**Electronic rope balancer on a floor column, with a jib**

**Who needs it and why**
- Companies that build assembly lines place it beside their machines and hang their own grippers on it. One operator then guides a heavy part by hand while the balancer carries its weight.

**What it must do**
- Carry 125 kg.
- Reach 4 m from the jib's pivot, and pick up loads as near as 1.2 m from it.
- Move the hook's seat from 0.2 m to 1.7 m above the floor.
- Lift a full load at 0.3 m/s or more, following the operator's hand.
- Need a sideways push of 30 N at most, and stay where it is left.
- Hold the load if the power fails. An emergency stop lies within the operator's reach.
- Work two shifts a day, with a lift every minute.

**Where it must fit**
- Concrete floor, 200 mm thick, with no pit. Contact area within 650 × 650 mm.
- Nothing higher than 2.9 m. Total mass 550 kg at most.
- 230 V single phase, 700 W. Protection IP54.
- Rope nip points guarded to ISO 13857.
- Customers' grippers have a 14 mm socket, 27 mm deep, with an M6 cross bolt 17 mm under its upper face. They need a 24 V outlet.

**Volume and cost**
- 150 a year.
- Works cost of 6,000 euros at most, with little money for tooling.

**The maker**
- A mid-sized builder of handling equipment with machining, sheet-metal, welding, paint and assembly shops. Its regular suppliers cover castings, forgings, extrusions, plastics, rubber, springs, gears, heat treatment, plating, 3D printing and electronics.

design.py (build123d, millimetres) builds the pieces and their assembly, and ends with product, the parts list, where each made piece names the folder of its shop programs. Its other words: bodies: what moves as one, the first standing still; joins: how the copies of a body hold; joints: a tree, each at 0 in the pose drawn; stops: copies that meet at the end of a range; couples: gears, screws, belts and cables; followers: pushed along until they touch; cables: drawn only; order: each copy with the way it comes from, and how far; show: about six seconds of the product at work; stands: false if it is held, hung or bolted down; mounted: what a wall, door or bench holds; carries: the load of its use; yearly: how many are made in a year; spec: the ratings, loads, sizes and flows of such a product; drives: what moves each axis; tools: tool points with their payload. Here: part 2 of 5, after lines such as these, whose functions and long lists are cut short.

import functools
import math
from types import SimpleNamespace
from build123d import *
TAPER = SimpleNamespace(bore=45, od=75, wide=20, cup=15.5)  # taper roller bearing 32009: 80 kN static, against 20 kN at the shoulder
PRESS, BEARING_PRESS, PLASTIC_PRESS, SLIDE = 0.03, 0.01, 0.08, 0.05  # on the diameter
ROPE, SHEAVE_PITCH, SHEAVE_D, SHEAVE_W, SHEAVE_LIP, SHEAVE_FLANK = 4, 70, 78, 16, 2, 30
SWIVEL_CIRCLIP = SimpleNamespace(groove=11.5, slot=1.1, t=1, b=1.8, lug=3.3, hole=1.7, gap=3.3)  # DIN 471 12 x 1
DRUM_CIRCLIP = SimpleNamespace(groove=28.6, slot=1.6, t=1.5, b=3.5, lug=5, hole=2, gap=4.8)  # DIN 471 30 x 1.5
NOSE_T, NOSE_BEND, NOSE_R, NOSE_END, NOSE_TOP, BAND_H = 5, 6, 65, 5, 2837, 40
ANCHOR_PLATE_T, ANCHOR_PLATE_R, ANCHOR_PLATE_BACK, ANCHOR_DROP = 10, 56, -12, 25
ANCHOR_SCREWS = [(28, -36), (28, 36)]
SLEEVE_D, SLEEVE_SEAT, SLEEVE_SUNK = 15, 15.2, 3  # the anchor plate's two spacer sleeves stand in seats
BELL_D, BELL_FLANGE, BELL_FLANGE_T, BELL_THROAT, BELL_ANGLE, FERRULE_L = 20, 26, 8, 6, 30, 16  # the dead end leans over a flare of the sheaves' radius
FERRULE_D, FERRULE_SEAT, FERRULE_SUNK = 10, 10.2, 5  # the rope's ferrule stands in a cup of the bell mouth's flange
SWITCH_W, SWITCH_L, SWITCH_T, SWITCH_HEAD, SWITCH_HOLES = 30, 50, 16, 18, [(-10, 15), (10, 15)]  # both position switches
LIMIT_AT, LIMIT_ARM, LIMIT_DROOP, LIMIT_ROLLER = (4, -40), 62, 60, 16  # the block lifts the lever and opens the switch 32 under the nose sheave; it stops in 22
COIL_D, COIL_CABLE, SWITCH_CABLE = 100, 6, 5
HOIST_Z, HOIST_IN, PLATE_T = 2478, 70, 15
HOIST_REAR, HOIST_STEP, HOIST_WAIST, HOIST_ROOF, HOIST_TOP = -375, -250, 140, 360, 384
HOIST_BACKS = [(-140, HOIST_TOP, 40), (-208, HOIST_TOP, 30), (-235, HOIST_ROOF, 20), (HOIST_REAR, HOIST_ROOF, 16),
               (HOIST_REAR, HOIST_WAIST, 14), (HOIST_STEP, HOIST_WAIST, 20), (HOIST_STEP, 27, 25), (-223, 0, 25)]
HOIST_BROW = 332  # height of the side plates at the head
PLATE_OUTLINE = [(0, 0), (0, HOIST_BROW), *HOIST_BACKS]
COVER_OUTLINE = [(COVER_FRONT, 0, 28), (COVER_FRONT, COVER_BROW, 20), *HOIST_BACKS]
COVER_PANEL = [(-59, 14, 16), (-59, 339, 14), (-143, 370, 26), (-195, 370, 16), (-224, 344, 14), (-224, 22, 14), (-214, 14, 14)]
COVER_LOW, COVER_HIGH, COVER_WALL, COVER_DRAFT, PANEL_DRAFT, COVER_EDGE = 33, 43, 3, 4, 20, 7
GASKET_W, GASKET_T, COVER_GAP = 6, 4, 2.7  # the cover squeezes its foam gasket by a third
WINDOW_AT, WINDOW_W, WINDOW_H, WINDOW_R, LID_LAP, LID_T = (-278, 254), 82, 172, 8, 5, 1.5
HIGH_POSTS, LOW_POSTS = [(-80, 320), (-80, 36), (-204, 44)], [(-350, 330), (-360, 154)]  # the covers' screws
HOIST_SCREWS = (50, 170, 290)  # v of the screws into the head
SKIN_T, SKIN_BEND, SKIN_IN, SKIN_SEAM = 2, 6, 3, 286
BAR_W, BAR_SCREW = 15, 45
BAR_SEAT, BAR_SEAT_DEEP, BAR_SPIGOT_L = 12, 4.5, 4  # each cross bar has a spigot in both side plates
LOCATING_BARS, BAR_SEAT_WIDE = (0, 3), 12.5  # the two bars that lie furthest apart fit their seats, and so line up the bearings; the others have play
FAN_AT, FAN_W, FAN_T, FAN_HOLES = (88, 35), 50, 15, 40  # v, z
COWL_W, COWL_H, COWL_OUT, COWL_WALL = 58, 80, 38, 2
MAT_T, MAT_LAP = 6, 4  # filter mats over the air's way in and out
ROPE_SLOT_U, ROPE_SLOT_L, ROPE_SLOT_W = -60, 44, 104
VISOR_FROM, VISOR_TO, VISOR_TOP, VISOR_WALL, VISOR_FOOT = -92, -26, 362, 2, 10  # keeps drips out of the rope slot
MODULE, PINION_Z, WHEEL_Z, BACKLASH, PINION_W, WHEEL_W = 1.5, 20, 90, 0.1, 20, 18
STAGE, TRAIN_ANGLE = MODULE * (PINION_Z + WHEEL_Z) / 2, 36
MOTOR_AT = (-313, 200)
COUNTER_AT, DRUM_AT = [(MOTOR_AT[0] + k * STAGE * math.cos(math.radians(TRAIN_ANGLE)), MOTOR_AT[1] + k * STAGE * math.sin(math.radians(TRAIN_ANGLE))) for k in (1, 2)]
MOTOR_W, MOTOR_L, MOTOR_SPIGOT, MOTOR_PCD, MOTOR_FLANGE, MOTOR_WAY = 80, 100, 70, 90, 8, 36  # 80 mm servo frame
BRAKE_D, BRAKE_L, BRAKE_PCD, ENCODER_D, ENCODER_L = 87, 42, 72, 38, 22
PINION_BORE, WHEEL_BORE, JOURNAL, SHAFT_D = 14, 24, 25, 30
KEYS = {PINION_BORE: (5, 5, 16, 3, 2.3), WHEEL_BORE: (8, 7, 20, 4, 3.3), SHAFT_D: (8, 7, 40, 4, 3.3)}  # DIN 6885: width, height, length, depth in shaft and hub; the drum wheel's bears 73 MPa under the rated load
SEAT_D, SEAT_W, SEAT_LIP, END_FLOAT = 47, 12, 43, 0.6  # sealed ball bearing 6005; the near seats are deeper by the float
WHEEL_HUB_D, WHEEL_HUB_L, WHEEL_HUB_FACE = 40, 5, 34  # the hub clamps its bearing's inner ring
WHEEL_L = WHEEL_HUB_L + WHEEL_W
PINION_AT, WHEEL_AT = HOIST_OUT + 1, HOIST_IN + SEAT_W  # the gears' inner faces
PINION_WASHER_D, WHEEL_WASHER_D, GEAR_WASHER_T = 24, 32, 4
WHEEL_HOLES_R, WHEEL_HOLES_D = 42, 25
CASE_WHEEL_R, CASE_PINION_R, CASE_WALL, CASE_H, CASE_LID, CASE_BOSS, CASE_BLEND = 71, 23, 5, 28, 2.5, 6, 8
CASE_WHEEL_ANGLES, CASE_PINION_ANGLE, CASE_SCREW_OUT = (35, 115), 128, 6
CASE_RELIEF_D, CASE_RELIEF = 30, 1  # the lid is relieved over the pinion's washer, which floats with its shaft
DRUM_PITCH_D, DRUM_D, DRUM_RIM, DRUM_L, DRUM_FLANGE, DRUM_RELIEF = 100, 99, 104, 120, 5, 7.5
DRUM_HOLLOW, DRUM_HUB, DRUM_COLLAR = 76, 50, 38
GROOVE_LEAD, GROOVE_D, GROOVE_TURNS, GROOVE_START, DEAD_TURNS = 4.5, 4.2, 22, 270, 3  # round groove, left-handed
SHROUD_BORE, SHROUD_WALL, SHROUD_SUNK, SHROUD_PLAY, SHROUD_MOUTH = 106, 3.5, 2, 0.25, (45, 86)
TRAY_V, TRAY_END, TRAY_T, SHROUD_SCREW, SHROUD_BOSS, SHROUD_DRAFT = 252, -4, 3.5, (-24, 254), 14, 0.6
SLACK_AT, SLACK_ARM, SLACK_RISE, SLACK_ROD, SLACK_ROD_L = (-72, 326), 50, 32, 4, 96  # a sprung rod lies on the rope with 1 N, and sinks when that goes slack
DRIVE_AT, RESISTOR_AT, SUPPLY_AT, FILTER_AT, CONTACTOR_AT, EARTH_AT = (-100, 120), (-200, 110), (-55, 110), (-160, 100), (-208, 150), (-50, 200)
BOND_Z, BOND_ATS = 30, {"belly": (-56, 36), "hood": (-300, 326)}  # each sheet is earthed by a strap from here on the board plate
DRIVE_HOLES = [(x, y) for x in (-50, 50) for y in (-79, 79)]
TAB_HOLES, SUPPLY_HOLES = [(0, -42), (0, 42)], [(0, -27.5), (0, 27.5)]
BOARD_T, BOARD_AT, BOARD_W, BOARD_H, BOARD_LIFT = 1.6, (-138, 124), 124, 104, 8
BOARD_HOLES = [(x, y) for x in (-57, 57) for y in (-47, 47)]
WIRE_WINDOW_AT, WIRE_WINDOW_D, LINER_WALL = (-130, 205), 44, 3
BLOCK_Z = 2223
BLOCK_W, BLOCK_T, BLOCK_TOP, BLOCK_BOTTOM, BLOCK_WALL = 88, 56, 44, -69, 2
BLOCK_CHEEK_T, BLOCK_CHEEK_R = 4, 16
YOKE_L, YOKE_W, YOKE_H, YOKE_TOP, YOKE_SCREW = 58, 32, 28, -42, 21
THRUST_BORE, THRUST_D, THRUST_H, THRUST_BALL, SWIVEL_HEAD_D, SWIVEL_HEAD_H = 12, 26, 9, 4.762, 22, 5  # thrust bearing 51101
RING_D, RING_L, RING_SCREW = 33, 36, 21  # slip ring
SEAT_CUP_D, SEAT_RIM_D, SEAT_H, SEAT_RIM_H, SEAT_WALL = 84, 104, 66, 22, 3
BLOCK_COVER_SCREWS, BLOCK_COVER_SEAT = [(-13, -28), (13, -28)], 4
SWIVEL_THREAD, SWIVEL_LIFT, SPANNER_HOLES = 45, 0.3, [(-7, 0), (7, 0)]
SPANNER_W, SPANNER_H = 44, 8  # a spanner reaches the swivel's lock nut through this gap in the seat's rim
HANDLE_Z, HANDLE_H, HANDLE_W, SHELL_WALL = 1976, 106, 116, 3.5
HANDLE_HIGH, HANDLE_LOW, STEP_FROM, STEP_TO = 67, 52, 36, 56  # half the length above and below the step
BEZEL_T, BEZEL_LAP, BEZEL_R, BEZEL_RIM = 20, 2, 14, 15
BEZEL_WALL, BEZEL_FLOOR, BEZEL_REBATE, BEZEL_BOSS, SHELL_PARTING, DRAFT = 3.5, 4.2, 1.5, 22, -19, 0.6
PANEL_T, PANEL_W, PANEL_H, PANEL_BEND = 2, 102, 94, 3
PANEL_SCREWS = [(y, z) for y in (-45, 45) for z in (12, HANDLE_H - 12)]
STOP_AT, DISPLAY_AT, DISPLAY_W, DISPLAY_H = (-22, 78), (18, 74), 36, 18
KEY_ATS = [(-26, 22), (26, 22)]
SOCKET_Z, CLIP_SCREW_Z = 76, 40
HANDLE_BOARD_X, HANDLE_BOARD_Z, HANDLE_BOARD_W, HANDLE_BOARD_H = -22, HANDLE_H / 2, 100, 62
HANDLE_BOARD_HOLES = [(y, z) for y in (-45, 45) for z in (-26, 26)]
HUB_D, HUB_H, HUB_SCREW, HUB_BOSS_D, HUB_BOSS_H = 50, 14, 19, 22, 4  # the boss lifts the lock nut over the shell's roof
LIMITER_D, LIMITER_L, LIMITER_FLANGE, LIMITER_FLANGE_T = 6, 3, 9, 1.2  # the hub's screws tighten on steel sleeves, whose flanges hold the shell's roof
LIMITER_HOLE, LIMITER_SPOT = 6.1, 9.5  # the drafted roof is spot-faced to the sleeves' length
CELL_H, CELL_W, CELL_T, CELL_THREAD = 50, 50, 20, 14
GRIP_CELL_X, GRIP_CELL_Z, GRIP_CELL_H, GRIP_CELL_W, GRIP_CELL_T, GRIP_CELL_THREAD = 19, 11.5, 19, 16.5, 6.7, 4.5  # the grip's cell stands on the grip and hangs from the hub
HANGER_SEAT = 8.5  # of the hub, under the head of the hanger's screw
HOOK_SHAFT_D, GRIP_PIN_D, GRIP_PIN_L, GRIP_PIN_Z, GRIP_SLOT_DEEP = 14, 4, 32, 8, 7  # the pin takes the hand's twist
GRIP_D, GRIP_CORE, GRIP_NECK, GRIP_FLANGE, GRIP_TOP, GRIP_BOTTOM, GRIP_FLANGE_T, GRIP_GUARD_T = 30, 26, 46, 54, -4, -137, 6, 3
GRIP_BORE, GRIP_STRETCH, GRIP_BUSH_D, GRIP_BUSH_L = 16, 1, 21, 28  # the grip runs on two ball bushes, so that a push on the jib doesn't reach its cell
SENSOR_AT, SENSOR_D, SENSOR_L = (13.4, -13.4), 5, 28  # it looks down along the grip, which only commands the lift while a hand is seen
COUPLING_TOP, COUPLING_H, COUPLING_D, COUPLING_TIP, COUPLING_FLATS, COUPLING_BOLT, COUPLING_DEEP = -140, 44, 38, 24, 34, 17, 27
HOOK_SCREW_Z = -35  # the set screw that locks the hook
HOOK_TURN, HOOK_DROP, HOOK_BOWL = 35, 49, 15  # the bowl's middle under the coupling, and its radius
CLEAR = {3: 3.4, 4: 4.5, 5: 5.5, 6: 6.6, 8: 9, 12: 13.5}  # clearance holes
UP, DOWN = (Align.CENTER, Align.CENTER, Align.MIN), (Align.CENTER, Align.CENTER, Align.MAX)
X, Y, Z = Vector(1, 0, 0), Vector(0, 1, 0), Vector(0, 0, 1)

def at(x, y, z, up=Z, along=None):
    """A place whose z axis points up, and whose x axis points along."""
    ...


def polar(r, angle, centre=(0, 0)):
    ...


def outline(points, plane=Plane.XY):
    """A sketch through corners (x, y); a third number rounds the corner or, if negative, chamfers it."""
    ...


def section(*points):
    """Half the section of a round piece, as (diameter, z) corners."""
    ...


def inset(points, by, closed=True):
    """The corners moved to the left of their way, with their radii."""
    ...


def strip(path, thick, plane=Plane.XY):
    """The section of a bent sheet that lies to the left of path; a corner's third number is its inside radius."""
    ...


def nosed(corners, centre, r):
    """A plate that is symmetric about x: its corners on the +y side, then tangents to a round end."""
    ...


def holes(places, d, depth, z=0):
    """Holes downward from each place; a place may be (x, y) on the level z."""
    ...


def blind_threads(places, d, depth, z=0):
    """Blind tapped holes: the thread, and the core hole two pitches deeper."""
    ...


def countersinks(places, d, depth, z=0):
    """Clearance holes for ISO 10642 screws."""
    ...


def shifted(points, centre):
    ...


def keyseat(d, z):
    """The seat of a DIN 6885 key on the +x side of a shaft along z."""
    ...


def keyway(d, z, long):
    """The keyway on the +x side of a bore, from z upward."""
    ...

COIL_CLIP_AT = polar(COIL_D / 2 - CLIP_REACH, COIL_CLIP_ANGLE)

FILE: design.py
def make_anchor_plate():
    """Takes the rope's dead end, the final limit switch and the coil's clip."""
    with BuildPart() as plate:
        extrude(nosed([(ANCHOR_PLATE_BACK, ANCHOR_PLATE_R, 4)], NOSE_END, ANCHOR_PLATE_R), amount=ANCHOR_PLATE_T)
        split(bisect_by=Plane.YZ.offset(ANCHOR_PLATE_BACK))
        holes(ANCHOR_SCREWS, 8, ANCHOR_PLATE_T, ANCHOR_PLATE_T)
        holes(ANCHOR_SCREWS, SLEEVE_SEAT, SLEEVE_SUNK, ANCHOR_PLATE_T)
        holes([*shifted(SWITCH_HOLES, LIMIT_AT), COIL_CLIP_AT], 4, ANCHOR_PLATE_T, ANCHOR_PLATE_T)
        holes([(SHEAVE_PITCH / 2, 0)], BELL_D, ANCHOR_PLATE_T, ANCHOR_PLATE_T)
    return plate.part


BELL_L = SHEAVE_PITCH / 2 * math.sin(math.radians(BELL_ANGLE))


def make_bell_mouth():
    """Its flange lies on the anchor plate at z = 0, under the rope's ferrule."""
    r, d = SHEAVE_PITCH / 2, BELL_D + PRESS
    flare = [polar(r, 180 + a, (BELL_THROAT / 2 + r, 0)) for a in (0, BELL_ANGLE / 2, BELL_ANGLE)]
    with BuildPart() as bell:
        revolve(section((BELL_THROAT, -BELL_L), (d, -BELL_L, -0.5), (d, 0), (BELL_FLANGE, 0, -0.3), (BELL_FLANGE, BELL_FLANGE_T, -0.3), (BELL_THROAT, BELL_FLANGE_T)), Axis.Z)
        holes([(0, 0)], FERRULE_SEAT, FERRULE_SUNK, BELL_FLANGE_T)
        with BuildSketch(Plane.XZ):
            with BuildLine():
                ThreePointArc(*flare)
                Polyline(flare[2], (0, -BELL_L), (0, 0), flare[0])
            make_face()
        revolve(axis=Axis.Z, mode=Mode.SUBTRACT)
    return bell.part


# ================================================================ hoist
BROW_SLOPE = math.degrees(math.atan2(HOIST_TOP - HOIST_BROW, HOIST_BACKS[0][0]))  # of the roof, seen from the head
SKIN = [(*p[:2], SKIN_BEND) for p in inset(PLATE_OUTLINE, SKIN_IN)]
HOOD_PATH = [polar(SKIN_IN, BROW_SLOPE + 90, polar(2, BROW_SLOPE, (0, HOIST_BROW))), *SKIN[2:6], (SKIN[5][0], SKIN_SEAM + 0.5)]
BELLY_PATH = [(SKIN[5][0], SKIN_SEAM - 0.5), (*SKIN[6][:2], MOTOR_AT[1] - SKIN[6][1] - SKIN_T), *SKIN[7:], (-0.5, SKIN_IN)]
SKIN_SCREWS = {  # where each cross bar meets the outside of the sheet, and the way that faces
    "belly": [(-30, SKIN_IN, 270), (-195, SKIN_IN, 270), (SKIN[5][0], SKIN_SEAM - 14, 180)],
    "hood": [(SKIN[5][0], SKIN_SEAM + 14, 180), (*polar(22, BROW_SLOPE, HOOD_PATH[0]), BROW_SLOPE - 90)]}
BARS = [(*polar(-SKIN_T - BAR_W / 2, a, (u, v)), a) for u, v, a in SKIN_SCREWS["belly"] + SKIN_SCREWS["hood"]]
FRAME_SCREWS = [b[:2] for b in BARS] + [SHROUD_SCREW]
MOTOR_SCREWS = [polar(MOTOR_PCD / 2, a) for a in (45, 135, 225, 315)]
BRAKE_SCREWS = [polar(BRAKE_PCD / 2, a) for a in (90, 210, 330)]
FAN_SCREWS = [(-FAN_HOLES / 2, -FAN_HOLES / 2), (FAN_HOLES / 2, -FAN_HOLES / 2)]
FAN_PLACE = at(HOIST_STEP + SKIN_IN, *FAN_AT, -X, Z)  # on the outside of the belly; its y points up
GEAR_END = 0.5  # a shaft ends so far inside its gear
CASE_SCREWS = [*[polar(CASE_WHEEL_R + CASE_SCREW_OUT, side * a) for a in CASE_WHEEL_ANGLES for side in (1, -1)],
               *[polar(CASE_PINION_R + CASE_SCREW_OUT, side * CASE_PINION_ANGLE, (-STAGE, 0)) for side in (1, -1)]]  # from the wheel's axis, with the pinion at -x
SHROUD_D = SHROUD_BORE + 2 * SHROUD_WALL
BOND_PLACES = {"belly": at(BOND_ATS["belly"][0], SKIN_IN, BOND_Z, -Y, Z), "hood": at(BOND_ATS["hood"][0], HOIST_ROOF - SKIN_IN, BOND_Z, Y, Z)}  # on the sheets' outside


def skin_places(name):
    return [at(u, v, z, (*polar(1, a), 0)) for u, v, a in SKIN_SCREWS[name] for z in (-BAR_SCREW, BAR_SCREW)]


def side_plate(seat, wheel):
    """What both side plates have: the inner face lies on z = 0, and the gear case outside it round the wheel's place."""
    with BuildPart() as plate:
        extrude(outline(PLATE_OUTLINE), amount=PLATE_T)
        holes([COUNTER_AT, DRUM_AT], SEAT_D, seat, seat)
        holes([COUNTER_AT, DRUM_AT], SEAT_LIP, seat + 1, seat + 1)
        holes({COUNTER_AT, wheel}, SEAT_LIP, PLATE_T, PLATE_T)
        with Locations(COUNTER_AT, DRUM_AT):
            Cone(SEAT_D / 2 + 0.5, SEAT_D / 2, 0.5, align=UP, mode=Mode.SUBTRACT)
        with Locations(DRUM_AT):
            add(make_ring(SHROUD_BORE - 2 * SHROUD_PLAY, SHROUD_D + 2 * SHROUD_PLAY, SHROUD_SUNK), mode=Mode.SUBTRACT)
        for k, (u, v, _) in enumerate(BARS):
            d = BAR_SEAT if k in LOCATING_BARS else BAR_SEAT_WIDE
            with Locations((u, v)):
                Cylinder(d / 2, BAR_SEAT_DEEP, align=UP, mode=Mode.SUBTRACT)
                Cone(d / 2 + 0.5, d / 2, 0.5, align=UP, mode=Mode.SUBTRACT)
        countersinks(FRAME_SCREWS, 6, PLATE_T, PLATE_T)
        holes(HIGH_POSTS + LOW_POSTS, 4, PLATE_T, PLATE_T)
        blind_threads([Pos(*wheel, PLATE_T) * Rot(0, 0, TRAIN_ANGLE) * Pos(x, y) for x, y in CASE_SCREWS], 4, 9)
        blind_threads([at(0, v, PLATE_T / 2, X) for v in HOIST_SCREWS], 8, 22)
    return plate.part


def make_board_plate():
    """The near side plate: it carries the 24 V supply, the filter, the contactor, the slack-rope switch and the control board."""
    with BuildPart() as plate:
        add(side_plate(SEAT_W + END_FLOAT, DRUM_AT))
        with BuildSketch():  # the motor comes out through this, with its brake and socket
            with Locations(MOTOR_AT):
                RectangleRounded(MOTOR_W + 2, MOTOR_W + 2, 9)
                Circle(BRAKE_D / 2 + 2.5)
                RectangleRounded(MOTOR_W / 2 + 16, 26, 2, align=(Align.MIN, Align.CENTER))
        extrude(amount=PLATE_T, mode=Mode.SUBTRACT)
        holes([WIRE_WINDOW_AT], WIRE_WINDOW_D, PLATE_T, PLATE_T)
        countersinks(shifted(SUPPLY_HOLES, SUPPLY_AT), 3, PLATE_T, PLATE_T)
        holes([*shifted(TAB_HOLES, FILTER_AT), *shifted(TAB_HOLES, CONTACTOR_AT), EARTH_AT, *BOND_ATS.values()], 4, PLATE_T, PLATE_T)
        holes(shifted([(x, -y) for x, y in SWITCH_HOLES], SLACK_AT), 4, PLATE_T, PLATE_T)
        holes(shifted(BOARD_HOLES, BOARD_AT), 3, PLATE_T, PLATE_T)
    return plate.part


def make_motor_plate():
    """The far side plate: it carries the motor, the servo drive and the braking resistor."""
    with BuildPart() as plate:
        add(side_plate(SEAT_W, COUNTER_AT))
        holes([MOTOR_AT], MOTOR_SPIGOT, 4, 4)
        holes([MOTOR_AT], MOTOR_WAY, PLATE_T, PLATE_T)
        holes([polar(ROPE_SCREW_R, DRUM_TURN, DRUM_AT)], 12, PLATE_T, PLATE_T)  # a key reaches the rope's set screw through this hole
        holes(shifted(MOTOR_SCREWS, MOTOR_AT), 5, PLATE_T, PLATE_T)
        holes(shifted(DRIVE_HOLES, DRIVE_AT) + shifted(TAB_HOLES, RESISTOR_AT), 4, PLATE_T, PLATE_T)
        mirror(about=Plane.XY, mode=Mode.REPLACE)
    return plate.part


def make_cross_bar():
    """Square bar along z with a spigot at each end; the sheet lies on its +x side."""
    spigot, end = BAR_SEAT - SLIDE, HOIST_IN + BAR_SPIGOT_L
    with BuildPart() as bar:
        Box(BAR_W, BAR_W, 2 * HOIST_IN)
        revolve(section((0, -end), (spigot, -end, -0.5), (spigot, end, -0.5), (0, end)), Axis.Z)
        blind_threads([at(0, 0, side * end, side * Z) for side in (-1, 1)], 6, 16)
        holes([at(BAR_W / 2, 0, z, X) for z in (-BAR_SCREW, BAR_SCREW)], 4, BAR_W)
    return bar.part


def make_wire_liner():
    with BuildPart() as liner:
        Cylinder(WIRE_WINDOW_D / 2, PLATE_T, align=UP)
        Hole(WIRE_WINDOW_D / 2 - LINER_WALL)
    return liner.part


def under_hood(u):
    """The point just under the hood's slope at u."""
    return u, on_hood(u)[1] - (SKIN_T + SHROUD_PLAY) / abs(math.cos(math.radians(BROW_SLOPE)))


def shroud_moulding():
    """A slit tube round the drum, let into both side plates; the rope leaves by its mouth into a room that tray and fin close against the hood. It is drafted from its middle to both ends."""
    half, (u, v) = HOIST_IN - SHROUD_PLAY, DRUM_AT
    back, roof = TRAY_END - TRAY_T, HOIST_TOP - SKIN_IN - SKIN_T - SHROUD_PLAY
    long, slope, wall = half + SHROUD_SUNK, math.tan(math.radians(SHROUD_DRAFT)), SHROUD_BORE / 2 + 1
    root = u + math.sqrt(wall ** 2 - (v - TRAY_V - TRAY_T / 2) ** 2)  # the tray starts inside the tube's wall
    tray = [(root - 2, TRAY_V), (TRAY_END, TRAY_V, 2 * TRAY_T), under_hood(TRAY_END), under_hood(back), (back, TRAY_V + TRAY_T, TRAY_T), (root + 2, TRAY_V + TRAY_T)]
    fin = [(u - TRAY_T, v + wall), (u, v + wall), (u, roof), (u - TRAY_T, roof)]
    with BuildPart() as shroud:
        with Locations(DRUM_AT):
            Cone(SHROUD_D / 2 + long * slope, SHROUD_D / 2, long, align=UP)
            Cone(SHROUD_BORE / 2, SHROUD_BORE / 2 + long * slope, long, align=UP, mode=Mode.SUBTRACT)
        extrude(outline([DRUM_AT, *[polar(SHROUD_D * 0.6, a, DRUM_AT) for a in SHROUD_MOUTH]]), amount=long, taper=-SHROUD_DRAFT, mode=Mode.SUBTRACT)
        for corners in (tray, fin):
            loft([outline(corners).face(), outline(inset(corners, half * slope), Plane.XY.offset(half)).face()], ruled=True)
        with Locations(SHROUD_SCREW):
            Cone(SHROUD_BOSS / 2, SHROUD_BOSS / 2 - half * slope, half, align=UP)
            Cone(CLEAR[6] / 2 - half * slope, CLEAR[6] / 2, half, align=UP, mode=Mode.SUBTRACT)
        mirror(about=Plane.XY)
    return shroud.part


def make_drum_shroud():
    with BuildPart() as shroud:
        add(shroud_moulding())
        holes([at(SLACK_AT[0], TRAY_V + TRAY_T, HOIST_IN - SWITCH_T / 2, Y)], SWITCH_CABLE + 0.5, TRAY_T)
        holes([at(*SHROUD_SCREW, side * (HOIST_IN - SHROUD_PLAY), side * Z) for side in (-1, 1)], 7, 13)  # for heat-set inserts
    return shroud.part


def make_gear_case():
    """Its rim lies on z = 0, with the wheel's axis at the origin and the pinion's at -x."""
    rooms = [((0, 0), CASE_WHEEL_R), ((-STAGE, 0), CASE_PINION_R)]
    with BuildPart() as case:
        with BuildSketch() as outside:
            for centre, r in [*[(centre, r + CASE_WALL) for centre, r in rooms], *[(screw, CASE_BOSS) for screw in CASE_SCREWS]]:
                with Locations(centre):
                    Circle(r)
            fillet([corner for corner in outside.vertices() if len({round(edge.radius) for edge in outside.edges() if edge.distance_to(corner) < 0.01}) > 1], CASE_BLEND)
        extrude(amount=CASE_H)
        for centre, r in rooms:
            holes([centre], 2 * r, CASE_H - CASE_LID, CASE_H - CASE_LID)
        holes([(-STAGE, 0)], CASE_RELIEF_D, CASE_RELIEF, CASE_H - CASE_LID + CASE_RELIEF)
        countersinks(CASE_SCREWS, 4, CASE_H, CASE_H)
    return case.part


SKIN_W = 2 * HOIST_IN - 1
AIR_SLOTS = [-150 + 10 * k for k in range(8)]  # u of the outlet slots in the belly's floor
AIR_SLOT_L, AIR_SLOT_W = 60, 4


def make_belly():
    with BuildPart() as belly:
        extrude(strip(BELLY_PATH, SKIN_T), amount=SKIN_W / 2, both=True)
        holes(skin_places("belly"), CLEAR[4], SKIN_T)
        holes([FAN_PLACE * Pos(x, y) for x, y in FAN_SCREWS], CLEAR[3], SKIN_T)
        holes([FAN_PLACE], FAN_W - 6, SKIN_T)
        holes([BOND_PLACES["belly"]], CLEAR[4], SKIN_T)
        with BuildSketch(Plane.XZ):
            with Locations(*[(u, 0) for u in AIR_SLOTS]):
                SlotOverall(AIR_SLOT_L, AIR_SLOT_W, rotation=90)
        extrude(amount=-SKIN_IN - SKIN_T, mode=Mode.SUBTRACT)
    return belly.part


def on_hood(u):
    """The point of the hood's slope at u."""
    return polar((u - HOOD_PATH[0][0]) / math.cos(math.radians(BROW_SLOPE)), BROW_SLOPE, HOOD_PATH[0])


def make_hood():
    with BuildPart() as hood:
        extrude(strip(HOOD_PATH, SKIN_T), amount=SKIN_W / 2, both=True)
        holes([*skin_places("hood"), BOND_PLACES["hood"]], CLEAR[4], SKIN_T)
        with BuildSketch(Plane((*on_hood(ROPE_SLOT_U), 0), Z, (*polar(1, BROW_SLOPE - 90), 0))):
            RectangleRounded(ROPE_SLOT_W, ROPE_SLOT_L, 8)
        extrude(amount=-SKIN_T, mode=Mode.SUBTRACT)
    return hood.part


def make_visor():
    """Roof over the rope's slot, open toward the arm; it is glued on the hood."""
    back, front, wall, half = on_hood(VISOR_FROM), on_hood(VISOR_TO), VISOR_WALL, ROPE_SLOT_W / 2 + 1
    heel = on_hood(VISOR_FROM - VISOR_FOOT)
    with BuildPart() as visor:
        extrude(outline([heel, front, (front[0], VISOR_TOP), (heel[0], heel[1] + wall)]), amount=half + wall, both=True)
        extrude(outline([heel, front, (front[0], front[1] + wall), (heel[0], heel[1] + wall)]), amount=half + VISOR_FOOT, both=True)
        extrude(outline([back, front, (front[0], VISOR_TOP - wall), (back[0], back[1] + wall)]), amount=half, both=True, mode=Mode.SUBTRACT)
    return visor.part


def make_cowl():
    """Air inlet over the fan, open downward; it lies on z = 0 with the fan's axis at the origin."""
    low, wall = -FAN_W / 2 - 8, COWL_WALL
    side = [(low, 0), (low + COWL_H, 0), (low + COWL_H, 6, 4), (low + 22, COWL_OUT, 12), (low, COWL_OUT)]
    room = inset(side, wall)
    with BuildPart() as cowl:
        extrude(outline(side, Plane.YZ), amount=COWL_W / 2, both=True)
        extrude(outline([(low, 0), (room[1][0], 0), *room[2:4], (low, COWL_OUT - wall)], Plane.YZ), amount=COWL_W / 2 - wall, both=True, mode=Mode.SUBTRACT)
        with Locations(*[(x + math.copysign(2, x), y) for x, y in FAN_SCREWS]):
            Box(12, 8, 12, align=UP)
        with Locations((0, low, 0)), GridLocations(COWL_W / 6, 0, 5, 1):  # ribs keep fingers from the fan
            Box(1.5, 6, COWL_OUT - 1, align=(Align.CENTER, Align.MIN, Align.MIN))
        holes(FAN_SCREWS, 2.4, 12, 12)
    return cowl.part


INLET_MAT = [(side * x, y) for side in (1, -1) for x, y in [(15.5, -26), (15.5, -15.5), (26, -15.5), (26, 26)][::side]]  # it passes the cowl's two bosses


def make_inlet_mat():
    with BuildPart() as mat:
        extrude(outline(INLET_MAT), amount=MAT_T)
    return mat.part


def make_outlet_mat():
    with BuildPart() as mat:
        Box(AIR_SLOTS[-1] - AIR_SLOTS[0] + AIR_SLOT_W + 2 * MAT_LAP, AIR_SLOT_L + 2 * MAT_LAP, MAT_T, align=UP)
    return mat.part


@functools.cache
def cover_body(wall):
    """The yellow cover as a solid on its rim at z = 0, less a wall all round."""
    slant = math.radians(PANEL_DRAFT)
    with BuildPart() as body:
        extrude(outline(inset(COVER_OUTLINE, wall)), amount=COVER_LOW - wall, taper=COVER_DRAFT)
        fillet(body.faces().sort_by(Axis.Z)[-1].edges(), COVER_EDGE - wall)
        extrude(outline(inset(COVER_PANEL, wall / math.cos(slant) - wall * math.tan(slant)), Plane.XY.offset(COVER_LOW - wall)), amount=COVER_HIGH - COVER_LOW, taper=PANEL_DRAFT)
        fillet(body.faces().sort_by(Axis.Z)[-1].edges(), COVER_EDGE - wall)
    return body.part


def make_near_cover():
    with BuildPart() as cover:
        add(cover_body(0))
        add(cover_body(COVER_WALL), mode=Mode.SUBTRACT)
        with BuildSketch(Plane.XY.offset(COVER_LOW)):
            with Locations(WINDOW_AT):
                RectangleRounded(WINDOW_W, WINDOW_H, WINDOW_R)
        extrude(amount=-COVER_WALL, mode=Mode.SUBTRACT)
        holes(HIGH_POSTS, 5, COVER_WALL, COVER_HIGH)
        holes(LOW_POSTS, 5, COVER_WALL, COVER_LOW)
        split(bisect_by=Plane.XY.offset(COVER_GAP))
    return cover.part


def make_far_cover():
    with BuildPart() as cover:
        add(make_near_cover())
        mirror(about=Plane.XY, mode=Mode.REPLACE)
    return cover.part


def make_cover_gasket():
    with BuildPart() as gasket:
        extrude(outline(COVER_OUTLINE), amount=GASKET_T)
        extrude(outline(inset(COVER_OUTLINE, GASKET_W)), amount=GASKET_T, mode=Mode.SUBTRACT)
    return gasket.part


def make_cover_lid():
    """The black panel in each cover's window."""
    with BuildPart() as lid:
        with BuildSketch():
            RectangleRounded(WINDOW_W + 2 * LID_LAP, WINDOW_H + 2 * LID_LAP, WINDOW_R + LID_LAP)
        extrude(amount=LID_T)
    return lid.part


def gear_outline(teeth):
    """Involute teeth of 20 degrees, the first on the x axis."""
    pitch = MODULE * teeth / 2
    base, tip, root = pitch * math.cos(math.radians(20)), pitch + MODULE, pitch - 1.25 * MODULE

    def half(r):  # half the tooth's angle at radius r
        lean = math.acos(min(base / r, 1))
        return math.degrees((math.pi * MODULE - 2 * BACKLASH) / (4 * pitch) + math.tan(math.radians(20)) - math.radians(20) - math.tan(lean) + lean)
    foot = max(base, root + 0.25 * MODULE)
    toe = half(foot) + math.degrees(0.25 * MODULE / root)
    with BuildLine() as tooth:
        for side in (-1, 1):
            ThreePointArc(*[polar(r, side * half(r)) for r in (foot, (foot + tip) / 2, tip)])
            Line(polar(foot, side * half(foot)), polar(root, side * toe))
        ThreePointArc(polar(tip, -half(tip)), polar(tip, 0), polar(tip, half(tip)))
        ThreePointArc(polar(root, toe), polar(root, 180 / teeth), polar(root, 360 / teeth - toe))
    return Face(Wire([edge.rotate(Axis.Z, 360 * k / teeth) for k in range(teeth) for edge in tooth.edges()]))

def gear_bore(d, wide):
    revolve(section((0, 0), (d + 0.6, 0), (d, 0.3), (d, wide - 0.3), (d + 0.6, wide), (0, wide)), Axis.Z, mode=Mode.SUBTRACT)
    keyway(d, 0, wide)


def make_pinion():
    with BuildPart() as gear:
        extrude(gear_outline(PINION_Z), amount=PINION_W, dir=Z)
        gear_bore(PINION_BORE, PINION_W)
    return gear.part


def make_wheel():
    """The hub's face lies on z = 0."""
    with BuildPart() as gear:
        extrude(gear_outline(WHEEL_Z).moved(Pos(0, 0, WHEEL_HUB_L)), amount=WHEEL_W, dir=Z)
        revolve(section((0, 0), (WHEEL_HUB_FACE, 0), (WHEEL_HUB_D, (WHEEL_HUB_D - WHEEL_HUB_FACE) / 2), (WHEEL_HUB_D, WHEEL_HUB_L), (0, WHEEL_HUB_L)), Axis.Z)
        gear_bore(WHEEL_BORE, WHEEL_L)
        with PolarLocations(WHEEL_HOLES_R, 6):
            Hole(WHEEL_HOLES_D / 2)
    return gear.part


def end_washer(d):
    with BuildPart() as washer:
        revolve(section((0, 0), (d, 0), (d, GEAR_WASHER_T, -0.5), (0, GEAR_WASHER_T)), Axis.Z)
        countersinks([(0, 0)], 5, GEAR_WASHER_T, GEAR_WASHER_T)
    return washer.part


def make_gear_washer():
    return end_washer(PINION_WASHER_D)


def make_wheel_washer():
    return end_washer(WHEEL_WASHER_D)


def shaft_end(side, bore, start, wide):
    """Corners from a shaft's shoulder over its bearing's journal to the end of a gear's seat."""
    journal, end = JOURNAL + BEARING_PRESS, start + wide - GEAR_END
    corners = [(SHAFT_D, HOIST_IN, -0.3), (journal, HOIST_IN), (journal, start, -0.3), (bore - 0.02, start), (bore - 0.02, end, -0.5), (0, end)]
    return [(d, side * z, *rest) for d, z, *rest in corners][::side]


WHEEL_SEAT_AT = WHEEL_AT - GEAR_END  # the journal ends inside its bearing, so that the hub meets the ring
WHEEL_SEAT_L = WHEEL_L + GEAR_END


def make_countershaft():
    with BuildPart() as shaft:
        revolve(section(*shaft_end(-1, WHEEL_BORE, WHEEL_SEAT_AT, WHEEL_SEAT_L), *shaft_end(1, PINION_BORE, PINION_AT, PINION_W)), Axis.Z)
        keyseat(WHEEL_BORE, -WHEEL_AT - WHEEL_L / 2)
        keyseat(PINION_BORE, PINION_AT + PINION_W / 2)
        blind_threads([at(0, 0, GEAR_END - WHEEL_AT - WHEEL_L, -Z), at(0, 0, PINION_AT + PINION_W - GEAR_END)], 5, 10)
    return shaft.part


def make_drum_shaft():
    journal, seat, hub = JOURNAL + BEARING_PRESS, SHAFT_D + 0.03, DRUM_HUB / 2
    with BuildPart() as shaft:
        revolve(section((0, -HOIST_IN - SEAT_W), (journal, -HOIST_IN - SEAT_W, -0.5), (journal, -HOIST_IN), (SHAFT_D, -HOIST_IN, -0.3), (SHAFT_D, -hub - 10),
                        (DRUM_COLLAR, -hub - 10, -0.5), (DRUM_COLLAR, -hub, -0.5), (seat, -hub), (seat, hub), (DRUM_CIRCLIP.groove, hub),
                        (DRUM_CIRCLIP.groove, hub + DRUM_CIRCLIP.slot), (SHAFT_D - 0.1, hub + DRUM_CIRCLIP.slot), (SHAFT_D - 0.1, HOIST_IN, -0.3),
                        *shaft_end(1, WHEEL_BORE, WHEEL_SEAT_AT, WHEEL_SEAT_L)[1:]), Axis.Z)
        keyseat(SHAFT_D, 0)
        keyseat(WHEEL_BORE, WHEEL_AT + WHEEL_L / 2)
        blind_threads([at(0, 0, WHEEL_AT + WHEEL_L - GEAR_END)], 5, 10)
    return shaft.part


GROOVED = DRUM_L / 2 - DRUM_FLANGE - DRUM_RELIEF  # half the grooved length
GROOVE_FLOOR = DRUM_PITCH_D - ROPE
DRUM_NECK = GROOVE_FLOOR - 1
DRUM_TURN = TRAIN_ANGLE + 180 / WHEEL_Z * (1 - PINION_Z / WHEEL_Z)  # so that the teeth mesh
ROPE_HOLE_Z, ROPE_SCREW_R = -GROOVED - DRUM_RELIEF / 2, (DRUM_HOLLOW + DRUM_NECK) / 4


def make_drum():
    half = [(SHAFT_D, DRUM_HUB / 2, -0.5), (DRUM_HOLLOW, DRUM_HUB / 2), (DRUM_HOLLOW, DRUM_L / 2, -0.5), (DRUM_RIM, DRUM_L / 2, -0.5),
            (DRUM_RIM, GROOVED + DRUM_RELIEF), (DRUM_NECK, GROOVED + DRUM_RELIEF), (DRUM_NECK, GROOVED), (DRUM_D, GROOVED)]
    r = (GROOVE_FLOOR + GROOVE_D) / 2
    with BuildPart() as turns:  # two turns of the rope groove
        with BuildLine():
            path = Helix(GROOVE_LEAD, 2 * GROOVE_LEAD, r, lefthand=True)
        with BuildSketch(Plane.XZ) as groove:
            with Locations((r, 0)):
                Circle(GROOVE_D / 2)
        sweep(groove.sketch, path, is_frenet=True)
    with BuildPart() as drum:
        revolve(section(*half, *[(d, -z, *rest) for d, z, *rest in half[::-1]]), Axis.Z)
        keyway(SHAFT_D, -DRUM_HUB / 2, DRUM_HUB)
        holes([at(DRUM_NECK / 2, 0, ROPE_HOLE_Z, X)], ROPE + 0.5, (DRUM_NECK - DRUM_HOLLOW) / 2 + 1)  # the rope's end goes in here
        holes([at(ROPE_SCREW_R, 0, -DRUM_L / 2, -Z)], 6, DRUM_L / 2 + ROPE_HOLE_Z)  # and a set screw clamps it
        with Locations(*[Location((0, 0, k * GROOVE_LEAD), (0, 0, GROOVE_START)) for k in range(-GROOVE_TURNS // 2, GROOVE_TURNS // 2, 2)]):
            add(turns.part, mode=Mode.SUBTRACT)
    return drum.part


def make_control_board():
    with BuildPart() as board:
        with BuildSketch():
            RectangleRounded(BOARD_W, BOARD_H, 2)
        extrude(amount=BOARD_T)
        holes(BOARD_HOLES, 3.2, BOARD_T, BOARD_T)
    return board.part


# ================================================================ hook block
YOKE_BOTTOM = YOKE_TOP - YOKE_H
YOKE_SCREWS = [(side * YOKE_SCREW, YOKE_TOP - 8) for side in (-1, 1)]
THRUST_FLOOR = YOKE_TOP - THRUST_H - SWIVEL_HEAD_H - 1
SWIVEL_END = HANDLE_Z + HANDLE_H - SHELL_WALL - HUB_H - CELL_THREAD + 2 - BLOCK_Z
SWIVEL_GROOVE = YOKE_BOTTOM - SWIVEL_LIFT - SWIVEL_CIRCLIP.slot - THRUST_FLOOR - THRUST_H  # its lower flank, from the shaft's head


def make_block_cheek(axle_hole):
    half = YOKE_L / 2
    with BuildPart() as cheek:
        with BuildSketch():
            add(nosed([(YOKE_BOTTOM + 4, half, 3), (YOKE_TOP, half)], 0, BLOCK_CHEEK_R), rotation=90)
        extrude(amount=BLOCK_CHEEK_T)
        holes([(0, 0)], axle_hole, BLOCK_CHEEK_T, BLOCK_CHEEK_T)
        countersinks(YOKE_SCREWS, 5, BLOCK_CHEEK_T, BLOCK_CHEEK_T)
        holes(BLOCK_COVER_SCREWS, 4, BLOCK_CHEEK_T, BLOCK_CHEEK_T)
    return cheek.part


def make_plain_cheek():
    return make_block_cheek(CLEAR[8])


def make_tapped_cheek():
    return make_block_cheek(8)


def make_yoke():
    """Carries the swivel's thrust bearing between the block's cheeks; its top lies on z = 0."""
    with BuildPart() as yoke:
        Box(YOKE_L, YOKE_W, YOKE_H, align=DOWN)
        holes([(0, 0)], THRUST_D + 0.02, YOKE_TOP - THRUST_FLOOR)
        holes([(0, 0)], THRUST_D + 1, YOKE_TOP - THRUST_FLOOR - THRUST_H / 2)
        holes([(0, 0)], THRUST_BORE + 0.1, YOKE_H)
        holes([at(x, -YOKE_W / 2, z - YOKE_TOP, -Y) for x, z in YOKE_SCREWS], 5, YOKE_W)
        blind_threads([at(side * RING_SCREW, 0, -YOKE_H, -Z) for side in (-1, 1)], 4, 9)
    return yoke.part


def make_block_cover():
    """Half of the yellow cover; it meets the other on z = 0."""
    def body(wall):
        half, top = BLOCK_W / 2 - wall, BLOCK_TOP - wall
        with BuildPart() as solid:
            extrude(outline([(-half + 5, BLOCK_BOTTOM - 20), (half - 5, BLOCK_BOTTOM - 20), (half, 0, 200), (half - 2, top, 24 - wall), (2 - half, top, 24 - wall), (-half, 0, 200)]),
                    amount=BLOCK_T / 2 - wall)
            fillet(solid.faces().sort_by(Axis.Z)[-1].edges().sort_by(Axis.Y)[1:], 17 - wall)
        return solid.part
    seat = YOKE_W / 2 + BLOCK_CHEEK_T
    with BuildPart() as cover:
        add(body(0))
        add(body(BLOCK_WALL), mode=Mode.SUBTRACT)
        split(bisect_by=Plane((0, BLOCK_BOTTOM, 0), z_dir=Y))
        with Locations(*[(x, y, seat) for x, y in BLOCK_COVER_SCREWS]):
            Cylinder(7, BLOCK_T / 2 - 1 - seat, align=UP)
        holes(BLOCK_COVER_SCREWS, CLEAR[4], 10, BLOCK_T / 2)
        holes(BLOCK_COVER_SCREWS, 8.5, BLOCK_T / 2 - seat - BLOCK_COVER_SEAT, BLOCK_T / 2)
        with Locations(*[(side * SHEAVE_PITCH / 2, BLOCK_TOP, 0) for side in (-1, 1)]):  # ways for the falls
            Box(ROPE + 6, 60, ROPE + 4, mode=Mode.SUBTRACT)
    return cover.part


def seat_side(wall):
    """The coil seat's drafted side from its top to its rim, so far inside its outer face."""
    ledge, slope = SEAT_RIM_H - SEAT_H, 2 * math.tan(math.radians(1))
    return [(SEAT_CUP_D + slope * ledge - 2 * wall, -wall, 5 - wall), (SEAT_CUP_D - 2 * wall, ledge - wall),
            (SEAT_RIM_D - slope * SEAT_RIM_H - 2 * wall, ledge - wall, 3.5 - wall), (SEAT_RIM_D - 2 * wall, -SEAT_H)]


def seat_notch():
    """The coil's tail goes in here."""
    with BuildPart() as notch:
        with BuildSketch(Plane.XY.offset(SEAT_RIM_H - SEAT_H)):
            with Locations((0, SEAT_CUP_D / 2)):
                Rectangle(44, 24)
        extrude(amount=SEAT_H, taper=-3)
    return notch.part


def spanner_gap():
    with BuildPart() as gap:
        with BuildSketch(Plane.XY.offset(-SEAT_H)):
            with Locations((-SEAT_RIM_D / 2, 0)):
                Rectangle(24, SPANNER_W)
        extrude(amount=SPANNER_H, taper=3)
    return gap.part


def make_coil_seat():
    """Black cup round the slip ring; the coiled cable rests on its rim. Its top lies on z = 0."""
    with BuildPart() as seat:
        revolve(section((THRUST_BORE + 10, 0), *seat_side(0), *seat_side(SEAT_WALL)[::-1], (THRUST_BORE + 10, -SEAT_WALL)), Axis.Z)
        holes([(-RING_SCREW, 0), (RING_SCREW, 0)], CLEAR[4], SEAT_WALL)
        add([seat_notch(), spanner_gap()], mode=Mode.SUBTRACT)
    return seat.part


def make_swivel_shaft():
    """Its head rests on the thrust bearing at z = 0; the M12 end goes through the hub into the weight cell."""
    end = SWIVEL_END - THRUST_FLOOR - THRUST_H
    with BuildPart() as shaft:
        revolve(section((0, end), (THRUST_BORE, end, -1.2), (THRUST_BORE, 0), (SWIVEL_HEAD_D, 0, -0.3), (SWIVEL_HEAD_D, SWIVEL_HEAD_H, -0.5), (0, SWIVEL_HEAD_H)), Axis.Z)
        add(make_ring(SWIVEL_CIRCLIP.groove, SWIVEL_HEAD_D, SWIVEL_CIRCLIP.slot).moved(Pos(0, 0, SWIVEL_GROOVE)), mode=Mode.SUBTRACT)
        holes(SPANNER_HOLES, 3, 3, SWIVEL_HEAD_H)  # a pin spanner turns it into the weight cell
    return shaft.part


# ================================================================ control head
HUB_SCREWS = [polar(HUB_SCREW, a) for a in (45, 135, 225, 315)]
HUB_Z = HANDLE_H - SHELL_WALL - HUB_H
LIMITER_Z = HUB_Z + HUB_H + LIMITER_L
CELL_Z = HUB_Z - CELL_H
HANGER_L = HUB_Z - GRIP_CELL_Z - GRIP_CELL_H
HEAD_WIRE_WAY = (0, 36)  # through the shell's roof, under the coil seat
PANEL_LOW, PANEL_HIGH = (HANDLE_H - PANEL_H) / 2, (HANDLE_H + PANEL_H) / 2
PANEL_PATH = [(HANDLE_LOW, PANEL_LOW), (HANDLE_LOW, STEP_FROM, PANEL_BEND), (HANDLE_HIGH, STEP_TO, PANEL_BEND), (HANDLE_HIGH, PANEL_HIGH)]


def lean(x):
    """How far the shell's faces have drawn back at x, by their draft."""
    return abs(x - SHELL_PARTING) * math.tan(math.radians(DRAFT))


def face_x(z):
    return HANDLE_HIGH if z > STEP_TO else HANDLE_LOW


def stepped(back):
    """The line of the control head's front from below to above, so far behind it."""
    return [(HANDLE_LOW - back, -50), (HANDLE_LOW - back, STEP_FROM, 4), (HANDLE_HIGH - back, STEP_TO, 4), (HANDLE_HIGH - back, HANDLE_H + 50)]


def drafted(wide, high, r, start, end, draft):
    """A rounded box about the control head's middle, along x from start to end; it narrows by draft degrees."""
    with BuildPart() as box:
        with BuildSketch(Plane.YZ.offset(start)):
            with Locations((0, HANDLE_H / 2)):
                RectangleRounded(wide, high, r)
        extrude(amount=end - start, taper=draft)
    return box.part


def behind(back):
    """All that lies more than back behind the control head's front."""
    with BuildPart() as room:
        extrude(outline([*stepped(back), (-2 * HANDLE_HIGH, HANDLE_H + 50), (-2 * HANDLE_HIGH, -50)], Plane.XZ), amount=HANDLE_W, both=True)
    return room.part


def shell_moulding():
    """The white middle of the control head, open to front and rear, before its holes are drilled."""
    inside, r = HANDLE_W / 2 - SHELL_WALL, BEZEL_R - BEZEL_LAP
    front = stepped(BEZEL_T - BEZEL_REBATE)
    with BuildPart() as shell:
        for end in (-HANDLE_HIGH, HANDLE_HIGH):
            add(drafted(HANDLE_W, HANDLE_H, r, SHELL_PARTING, end, DRAFT))
            add(drafted(2 * inside, HANDLE_H - 2 * SHELL_WALL, r - SHELL_WALL, SHELL_PARTING, end, -DRAFT), mode=Mode.SUBTRACT)
        extrude(outline(front + [(-p[0], *p[1:]) for p in front[::-1]], Plane.XZ), amount=HANDLE_W, both=True, mode=Mode.INTERSECT)
        with Locations(*[(SHELL_PARTING, y, HANDLE_H - SHELL_WALL) for _, y in HUB_SCREWS[::2]]):  # level seats for the hub
            Box(HUB_SCREW - SHELL_PARTING, 6, 1, align=(Align.MIN, Align.CENTER, Align.MIN))
        with Locations(*[(HANDLE_BOARD_X, math.copysign(inside - 6, y), HANDLE_BOARD_Z + z) for y, z in HANDLE_BOARD_HOLES]):
            Box(SHELL_PARTING - HANDLE_BOARD_X, 14, 7, align=(Align.MIN, Align.CENTER, Align.CENTER))
        with Locations(*[at(SHELL_PARTING, y, HANDLE_BOARD_Z + z, X) for y, z in HANDLE_BOARD_HOLES]):
            Cone(3, 2.9, 5, align=UP)
    return shell.part


def make_shell():
    half = HANDLE_W / 2
    with BuildPart() as shell:
        add(shell_moulding())
        holes([at(HANDLE_BOARD_X, y, HANDLE_BOARD_Z + z, -X) for y, z in HANDLE_BOARD_HOLES], 2.3, 8)
        holes([(0, 0)], GRIP_NECK + 2, SHELL_WALL, SHELL_WALL)
        holes([(0, 0)], HUB_BOSS_D + 2, SHELL_WALL, HANDLE_H)
        holes([HEAD_WIRE_WAY], 10, SHELL_WALL, HANDLE_H)
        holes(HUB_SCREWS, LIMITER_HOLE, SHELL_WALL, HANDLE_H)
        holes(HUB_SCREWS, LIMITER_SPOT, HANDLE_H - LIMITER_Z, HANDLE_H)
        holes([at(0, -half, SOCKET_Z, -Y)], 16.5, SHELL_WALL)
        holes([at(0, -half, CLIP_SCREW_Z, -Y)], CLEAR[4], SHELL_WALL)
    return shell.part


def bezel_body(wall):
    """The bezel's outer shape at full length, less a wall all round."""
    return drafted(HANDLE_W + 2 * (BEZEL_LAP - wall), HANDLE_H + 2 * (BEZEL_LAP - wall), BEZEL_R - wall, HANDLE_LOW - BEZEL_T - 5, HANDLE_HIGH, DRAFT)


def make_bezel():
    """Yellow edge guard on the +x end of the shell, which enters its rebate; the panel lies sunk in its front."""
    y, low = HANDLE_W / 2 + BEZEL_LAP - BEZEL_RIM, BEZEL_RIM - BEZEL_LAP - 2
    under = [(HANDLE_LOW, PANEL_LOW - 0.4), (HANDLE_LOW, STEP_FROM, PANEL_BEND), (HANDLE_HIGH, STEP_TO, PANEL_BEND + PANEL_T), (HANDLE_HIGH, PANEL_HIGH + 0.4)]
    with BuildPart() as bezel:
        add(bezel_body(0) & behind(0))
        add(behind(BEZEL_T), mode=Mode.SUBTRACT)
        add(bezel_body(BEZEL_WALL) & behind(BEZEL_FLOOR), mode=Mode.SUBTRACT)
        add(bezel_body(BEZEL_LAP - 0.2) & behind(BEZEL_T - BEZEL_REBATE), mode=Mode.SUBTRACT)
        with Locations(*[at(face_x(z) - BEZEL_BOSS, y, z, X) for y, z in PANEL_SCREWS]):
            Cone(4.3, 4.5, BEZEL_BOSS - BEZEL_FLOOR, align=UP)
            Cone(CLEAR[4] / 2 + 0.2, CLEAR[4] / 2, BEZEL_BOSS - BEZEL_FLOOR, align=UP, mode=Mode.SUBTRACT)
        extrude(outline([(-y, low, -12), (y, low, -12), (y, HANDLE_H - low, -12), (-y, HANDLE_H - low, -12)], Plane.YZ), amount=HANDLE_HIGH, mode=Mode.SUBTRACT)
        extrude(outline([*inset(under, PANEL_T, closed=False), (HANDLE_HIGH + 1, PANEL_HIGH + 0.4), (HANDLE_HIGH + 1, PANEL_LOW - 0.4)], Plane.XZ),
                amount=PANEL_W / 2 + 0.4, both=True, mode=Mode.SUBTRACT)
        holes([at(face_x(z), y, z, X) for y, z in PANEL_SCREWS], CLEAR[4], BEZEL_BOSS)
    return bezel.part


def make_rear_panel():
    with BuildPart() as panel:
        extrude(strip(PANEL_PATH, PANEL_T, Plane.XZ), amount=PANEL_W / 2, both=True)
        holes([at(face_x(z), y, z, X) for y, z in PANEL_SCREWS], CLEAR[4], PANEL_T)
    return panel.part


def make_front_panel():
    with BuildPart() as panel:
        add(make_rear_panel())
        holes([at(HANDLE_HIGH, *STOP_AT, X)], 16.3, PANEL_T)
        holes([at(HANDLE_LOW, y, z, X) for y, z in KEY_ATS], 12.3, PANEL_T)
        with Locations((HANDLE_HIGH, *DISPLAY_AT)):
            Box(2 * PANEL_T, DISPLAY_W, DISPLAY_H, mode=Mode.SUBTRACT)
    return panel.part


def make_handle_board():
    with BuildPart() as board:
        with BuildSketch():
            RectangleRounded(HANDLE_BOARD_W, HANDLE_BOARD_H, 2)
        extrude(amount=BOARD_T)
        holes(HANDLE_BOARD_HOLES, 3.2, BOARD_T, BOARD_T)
    return board.part


def make_hub():
    """Carries the shell and the grip; the swivel shaft's lock nut clamps it on the weight cell."""
    with BuildPart() as hub:
        revolve(section((THRUST_BORE + 0.2, 0), (HUB_D, 0, -0.5), (HUB_D, HUB_H, -0.5), (HUB_BOSS_D, HUB_H),
                        (HUB_BOSS_D, HUB_H + HUB_BOSS_H, -0.5), (THRUST_BORE + 0.2, HUB_H + HUB_BOSS_H)), Axis.Z)
        holes(HUB_SCREWS, 4, HUB_H, HUB_H)
        holes([(GRIP_CELL_X, 0)], CLEAR[3], HUB_H, HUB_H)
        holes([(GRIP_CELL_X, 0)], 6.5, HUB_H - HANGER_SEAT, HUB_H)
    return hub.part


SHAFT_TOP, SHAFT_THREAD = CELL_Z + CELL_THREAD - 2, 24
SHAFT_BOTTOM = COUPLING_TOP - COUPLING_DEEP + 1


def make_hook_shaft():
    """From the weight cell through the grip into the coupling, in the control head's heights."""
    d, spigot = HOOK_SHAFT_D, HOOK_SHAFT_D - SLIDE
    with BuildPart() as shaft:
        revolve(section((0, SHAFT_BOTTOM), (spigot, SHAFT_BOTTOM, -1), (spigot, COUPLING_TOP + 1), (d, COUPLING_TOP + 2), (d, SHAFT_TOP - SHAFT_THREAD, -0.5), (12, SHAFT_TOP - SHAFT_THREAD), (12, SHAFT_TOP, -1.2), (0, SHAFT_TOP)), Axis.Z)
        holes([at(HOOK_SHAFT_D / 2, 0, COUPLING_TOP - COUPLING_BOLT, X)], 6.2, HOOK_SHAFT_D)
        holes([Rot(0, 0, -HOOK_TURN) * at(0, HOOK_SHAFT_D / 2, GRIP_PIN_Z, Y)], GRIP_PIN_D, HOOK_SHAFT_D)
    return shaft.part


GRIP_BUSH_ZS = (GRIP_BOTTOM, GRIP_CELL_Z - GRIP_SLOT_DEEP - GRIP_BUSH_L - 1)  # the ball bushes' lower ends


def make_grip_core():
    """It runs on the hook shaft on two ball bushes, and hangs from the grip's cell."""
    under, foot, seat = GRIP_TOP - GRIP_FLANGE_T, GRIP_CORE - 1 - SLIDE, GRIP_BUSH_D - PRESS
    low, high = GRIP_BUSH_ZS[0] + GRIP_BUSH_L, GRIP_BUSH_ZS[1]
    with BuildPart() as core:
        revolve(section((seat, GRIP_BOTTOM, -0.3), (foot, GRIP_BOTTOM, -0.3), (foot, GRIP_BOTTOM + GRIP_GUARD_T), (GRIP_CORE, GRIP_BOTTOM + GRIP_GUARD_T),
                        (GRIP_CORE, under), (GRIP_FLANGE, under, -2), (GRIP_FLANGE, GRIP_TOP, -0.5), (GRIP_NECK, GRIP_TOP), (GRIP_NECK, GRIP_CELL_Z, -0.5),
                        (seat, GRIP_CELL_Z, -0.5), (seat, high), (GRIP_BORE, high), (GRIP_BORE, low), (seat, low)), Axis.Z)
        holes([(GRIP_CELL_X, 0)], CLEAR[3], GRIP_CELL_Z - under, GRIP_CELL_Z)
        holes([SENSOR_AT], SENSOR_D, GRIP_CELL_Z - under, GRIP_CELL_Z)
        with BuildSketch(Plane.XY.offset(GRIP_CELL_Z)):
            SlotOverall(GRIP_PIN_L + 8, GRIP_PIN_D + 0.2, rotation=90)
        extrude(amount=-GRIP_SLOT_DEEP, mode=Mode.SUBTRACT)
    return core.part


def make_grip_sleeve():
    with BuildPart() as sleeve:
        Cylinder(GRIP_D / 2, GRIP_TOP - GRIP_FLANGE_T - GRIP_BOTTOM - GRIP_GUARD_T, align=UP)
        Hole((GRIP_CORE - GRIP_STRETCH) / 2)
    return sleeve.part


def make_grip_guard():
    with BuildPart() as guard:
        revolve(section((GRIP_CORE - 1, 0), (GRIP_FLANGE, 0, -0.5), (GRIP_FLANGE, GRIP_GUARD_T, -0.5), (GRIP_CORE - 1, GRIP_GUARD_T, -0.3)), Axis.Z)
    return guard.part


def make_grip_seal():
    """Soft closed-cell foam, 5 thick, squeezed to 4 between the grip's flange and the shell; it closes the gap round the neck."""
    with BuildPart() as seal:
        Cylinder(GRIP_FLANGE / 2, -GRIP_TOP, align=UP)
        Hole((GRIP_NECK + 1) / 2)
    return seal.part


def make_coupling():
    """Quick-change socket for the hook or a gripper; its top lies on z = 0."""
    with BuildPart() as coupling:
        revolve(section((HOOK_SHAFT_D, 0, -0.5), (COUPLING_D, 0, -4), (COUPLING_D, -COUPLING_DEEP), (COUPLING_TIP, -COUPLING_H), (12, -COUPLING_H),
                        (12, -COUPLING_DEEP), (HOOK_SHAFT_D, -COUPLING_DEEP)), Axis.Z)
        holes([at(COUPLING_D / 2, 0, -COUPLING_BOLT, X)], 6.2, COUPLING_D)
        holes([at(side * COUPLING_D / 2, 0, -COUPLING_BOLT, side * X) for side in (-1, 1)], 14, (COUPLING_D - COUPLING_FLATS) / 2)
        holes([at(0, COUPLING_D / 2, HOOK_SCREW_Z, Y)], 4, COUPLING_D / 2)
    return coupling.part


# ================================================================ bought parts
def hexagon(flats, z, high, mode=Mode.ADD):
    with BuildSketch(Plane.XY.offset(z)) as sketch:
        RegularPolygon(flats / 2, 6, major_radius=False)
    extrude(sketch.sketch, amount=high, mode=mode)


def rounds(*steps):
    """Cylinders on the z axis, each (diameter, from, to)."""
    for d, low, high in steps:
        with Locations((0, 0, low)):
            Cylinder(d / 2, high - low, align=UP)


@functools.cache
def make_ring(bore, outside, high, inner_edge=0, outer_edge=0):
    """Washers, shims, spacers, ferrules and the rings of ball bearings, standing on z = 0."""
    with BuildPart() as ring:
        revolve(section((bore, 0, inner_edge), (outside, 0, outer_edge), (outside, high, outer_edge), (bore, high, inner_edge)), Axis.Z)
    return ring.part


@functools.cache
def make_cap_screw(d, length):
    head, key = {3: (5.5, 2.5), 4: (7, 3), 5: (8.5, 4), 6: (10, 5), 8: (13, 6)}[d]
    with BuildPart() as screw:
        revolve(section((0, -length), (d, -length, -0.1 * d), (d, 0), (head, 0), (head, d, -0.1 * d), (0, d)), Axis.Z)
        hexagon(key, d, -0.55 * d, Mode.SUBTRACT)
    return screw.part


@functools.cache
def make_button_screw(d, length):
    head, high, key = {3: (5.7, 1.65, 2), 4: (7.6, 2.2, 2.5), 5: (9.5, 2.75, 3), 8: (14, 4.4, 5)}[d]
    with BuildPart() as screw:
        revolve(section((0, -length), (d, -length, -0.1 * d), (d, 0), (head, 0), (head, high, 0.8 * high), (0, high)), Axis.Z)
        hexagon(key, high, -0.6 * high, Mode.SUBTRACT)
    return screw.part


@functools.cache
def make_flush_screw(d, length):
    with BuildPart() as screw:
        revolve(section((0, -length), (d, -length, -0.1 * d), (d, -0.62 * d), (2.24 * d, 0), (0, 0)), Axis.Z)
        hexagon({3: 2, 4: 2.5, 5: 3, 6: 4, 8: 5}[d], 0, -0.4 * d, Mode.SUBTRACT)
    return screw.part


@functools.cache
def make_tapping_screw(d, length):
    with BuildPart() as screw:
        revolve(section((0, -length), (0.2 * d, -length), (d, 0.8 * d - length), (d, 0), (1.9 * d, 0), (1.9 * d, 0.8 * d, 0.45 * d), (0, 0.8 * d)), Axis.Z)
        with Locations(Pos(0, 0, 0.8 * d), Location((0, 0, 0.8 * d), (0, 0, 90))):
            Box(d, 0.2 * d, 0.8 * d, mode=Mode.SUBTRACT)
    return screw.part


@functools.cache
def make_bolt(d, length):
    flats, high = {6: (10, 4), 12: (18, 7.5)}[d]
    with BuildPart() as bolt:
        revolve(section((0, -length), (d, -length, -0.6), (d, 0), (0, 0)), Axis.Z)
        hexagon(flats, 0, high)
    return bolt.part


@functools.cache
def make_nut(d, flats, high):
    with BuildPart() as nut:
        hexagon(flats, 0, high)
        revolve(section((d, 0), (1.16 * flats, 0, -0.08 * flats), (1.16 * flats, high, -0.08 * flats), (d, high)), Axis.Z, mode=Mode.INTERSECT)
    return nut.part


def make_lock_nut(d, flats, high, over_all):
    """Nut with a nylon insert in its collar."""
    with BuildPart() as nut:
        add(make_nut(d, flats, high))
        revolve(section((d, high), (flats - 0.4, high), (flats - 0.4, over_all, 0.5), (d, over_all)), Axis.Z)
    return nut.part


@functools.cache
def make_stud(d, length, key=0):
    """Threaded rod, or with a key a set screw, from z = 0 down."""
    with BuildPart() as stud:
        revolve(section((0, -length), (d, -length, -0.6), (d, 0, -0.6), (0, 0)), Axis.Z)
        if key:
            hexagon(key, 0, -key, Mode.SUBTRACT)
    return stud.part


@functools.cache
def make_standoff(d, flats, high, stud):
    with BuildPart() as standoff:
        hexagon(flats, 0, high)
        rounds((d, -stud, 0))
        holes([(0, 0)], d, min(high - 1, 10), high)
    return standoff.part


@functools.cache
def make_tie_rod(front):
    half = front - BEZEL_BOSS
    with BuildPart() as rod:
        hexagon(7, -half, 2 * half)
        holes([at(0, 0, side * half, side * Z) for side in (-1, 1)], 4, 12)
    return rod.part


@functools.cache
def make_key(d):
    wide, high, long, deep, _ = KEYS[d]
    with BuildPart() as key:
        with BuildSketch(Plane((d / 2 - deep, 0, 0), Z, X)):
            SlotOverall(long, wide)
        extrude(amount=high)
    return key.part


def raceway(z):
    """The diameter of the taper roller bearing's outer raceway, z from the cup's back."""
    return 0.825 * TAPER.od + 2 * z * math.tan(math.radians(15))


def make_bearing_cup():
    with BuildPart() as cup:
        revolve(section((raceway(0), 0), (TAPER.od, 0, 1), (TAPER.od, TAPER.cup), (raceway(TAPER.cup), TAPER.cup)), Axis.Z)
    return cup.part


def make_bearing_cone():
    """Inner ring with its rollers and cage, as it lies in the cup."""
    nose, rib = TAPER.bore + 9, TAPER.bore + 14
    with BuildPart() as cone:
        revolve(section((TAPER.bore, 0), (nose, 0), (nose, 2), (raceway(2) - 0.08, 2), (raceway(TAPER.cup) - 0.08, TAPER.cup), (rib, TAPER.cup + 2),
                        (rib, TAPER.wide), (TAPER.bore, TAPER.wide, 1)), Axis.Z)
    return cone.part
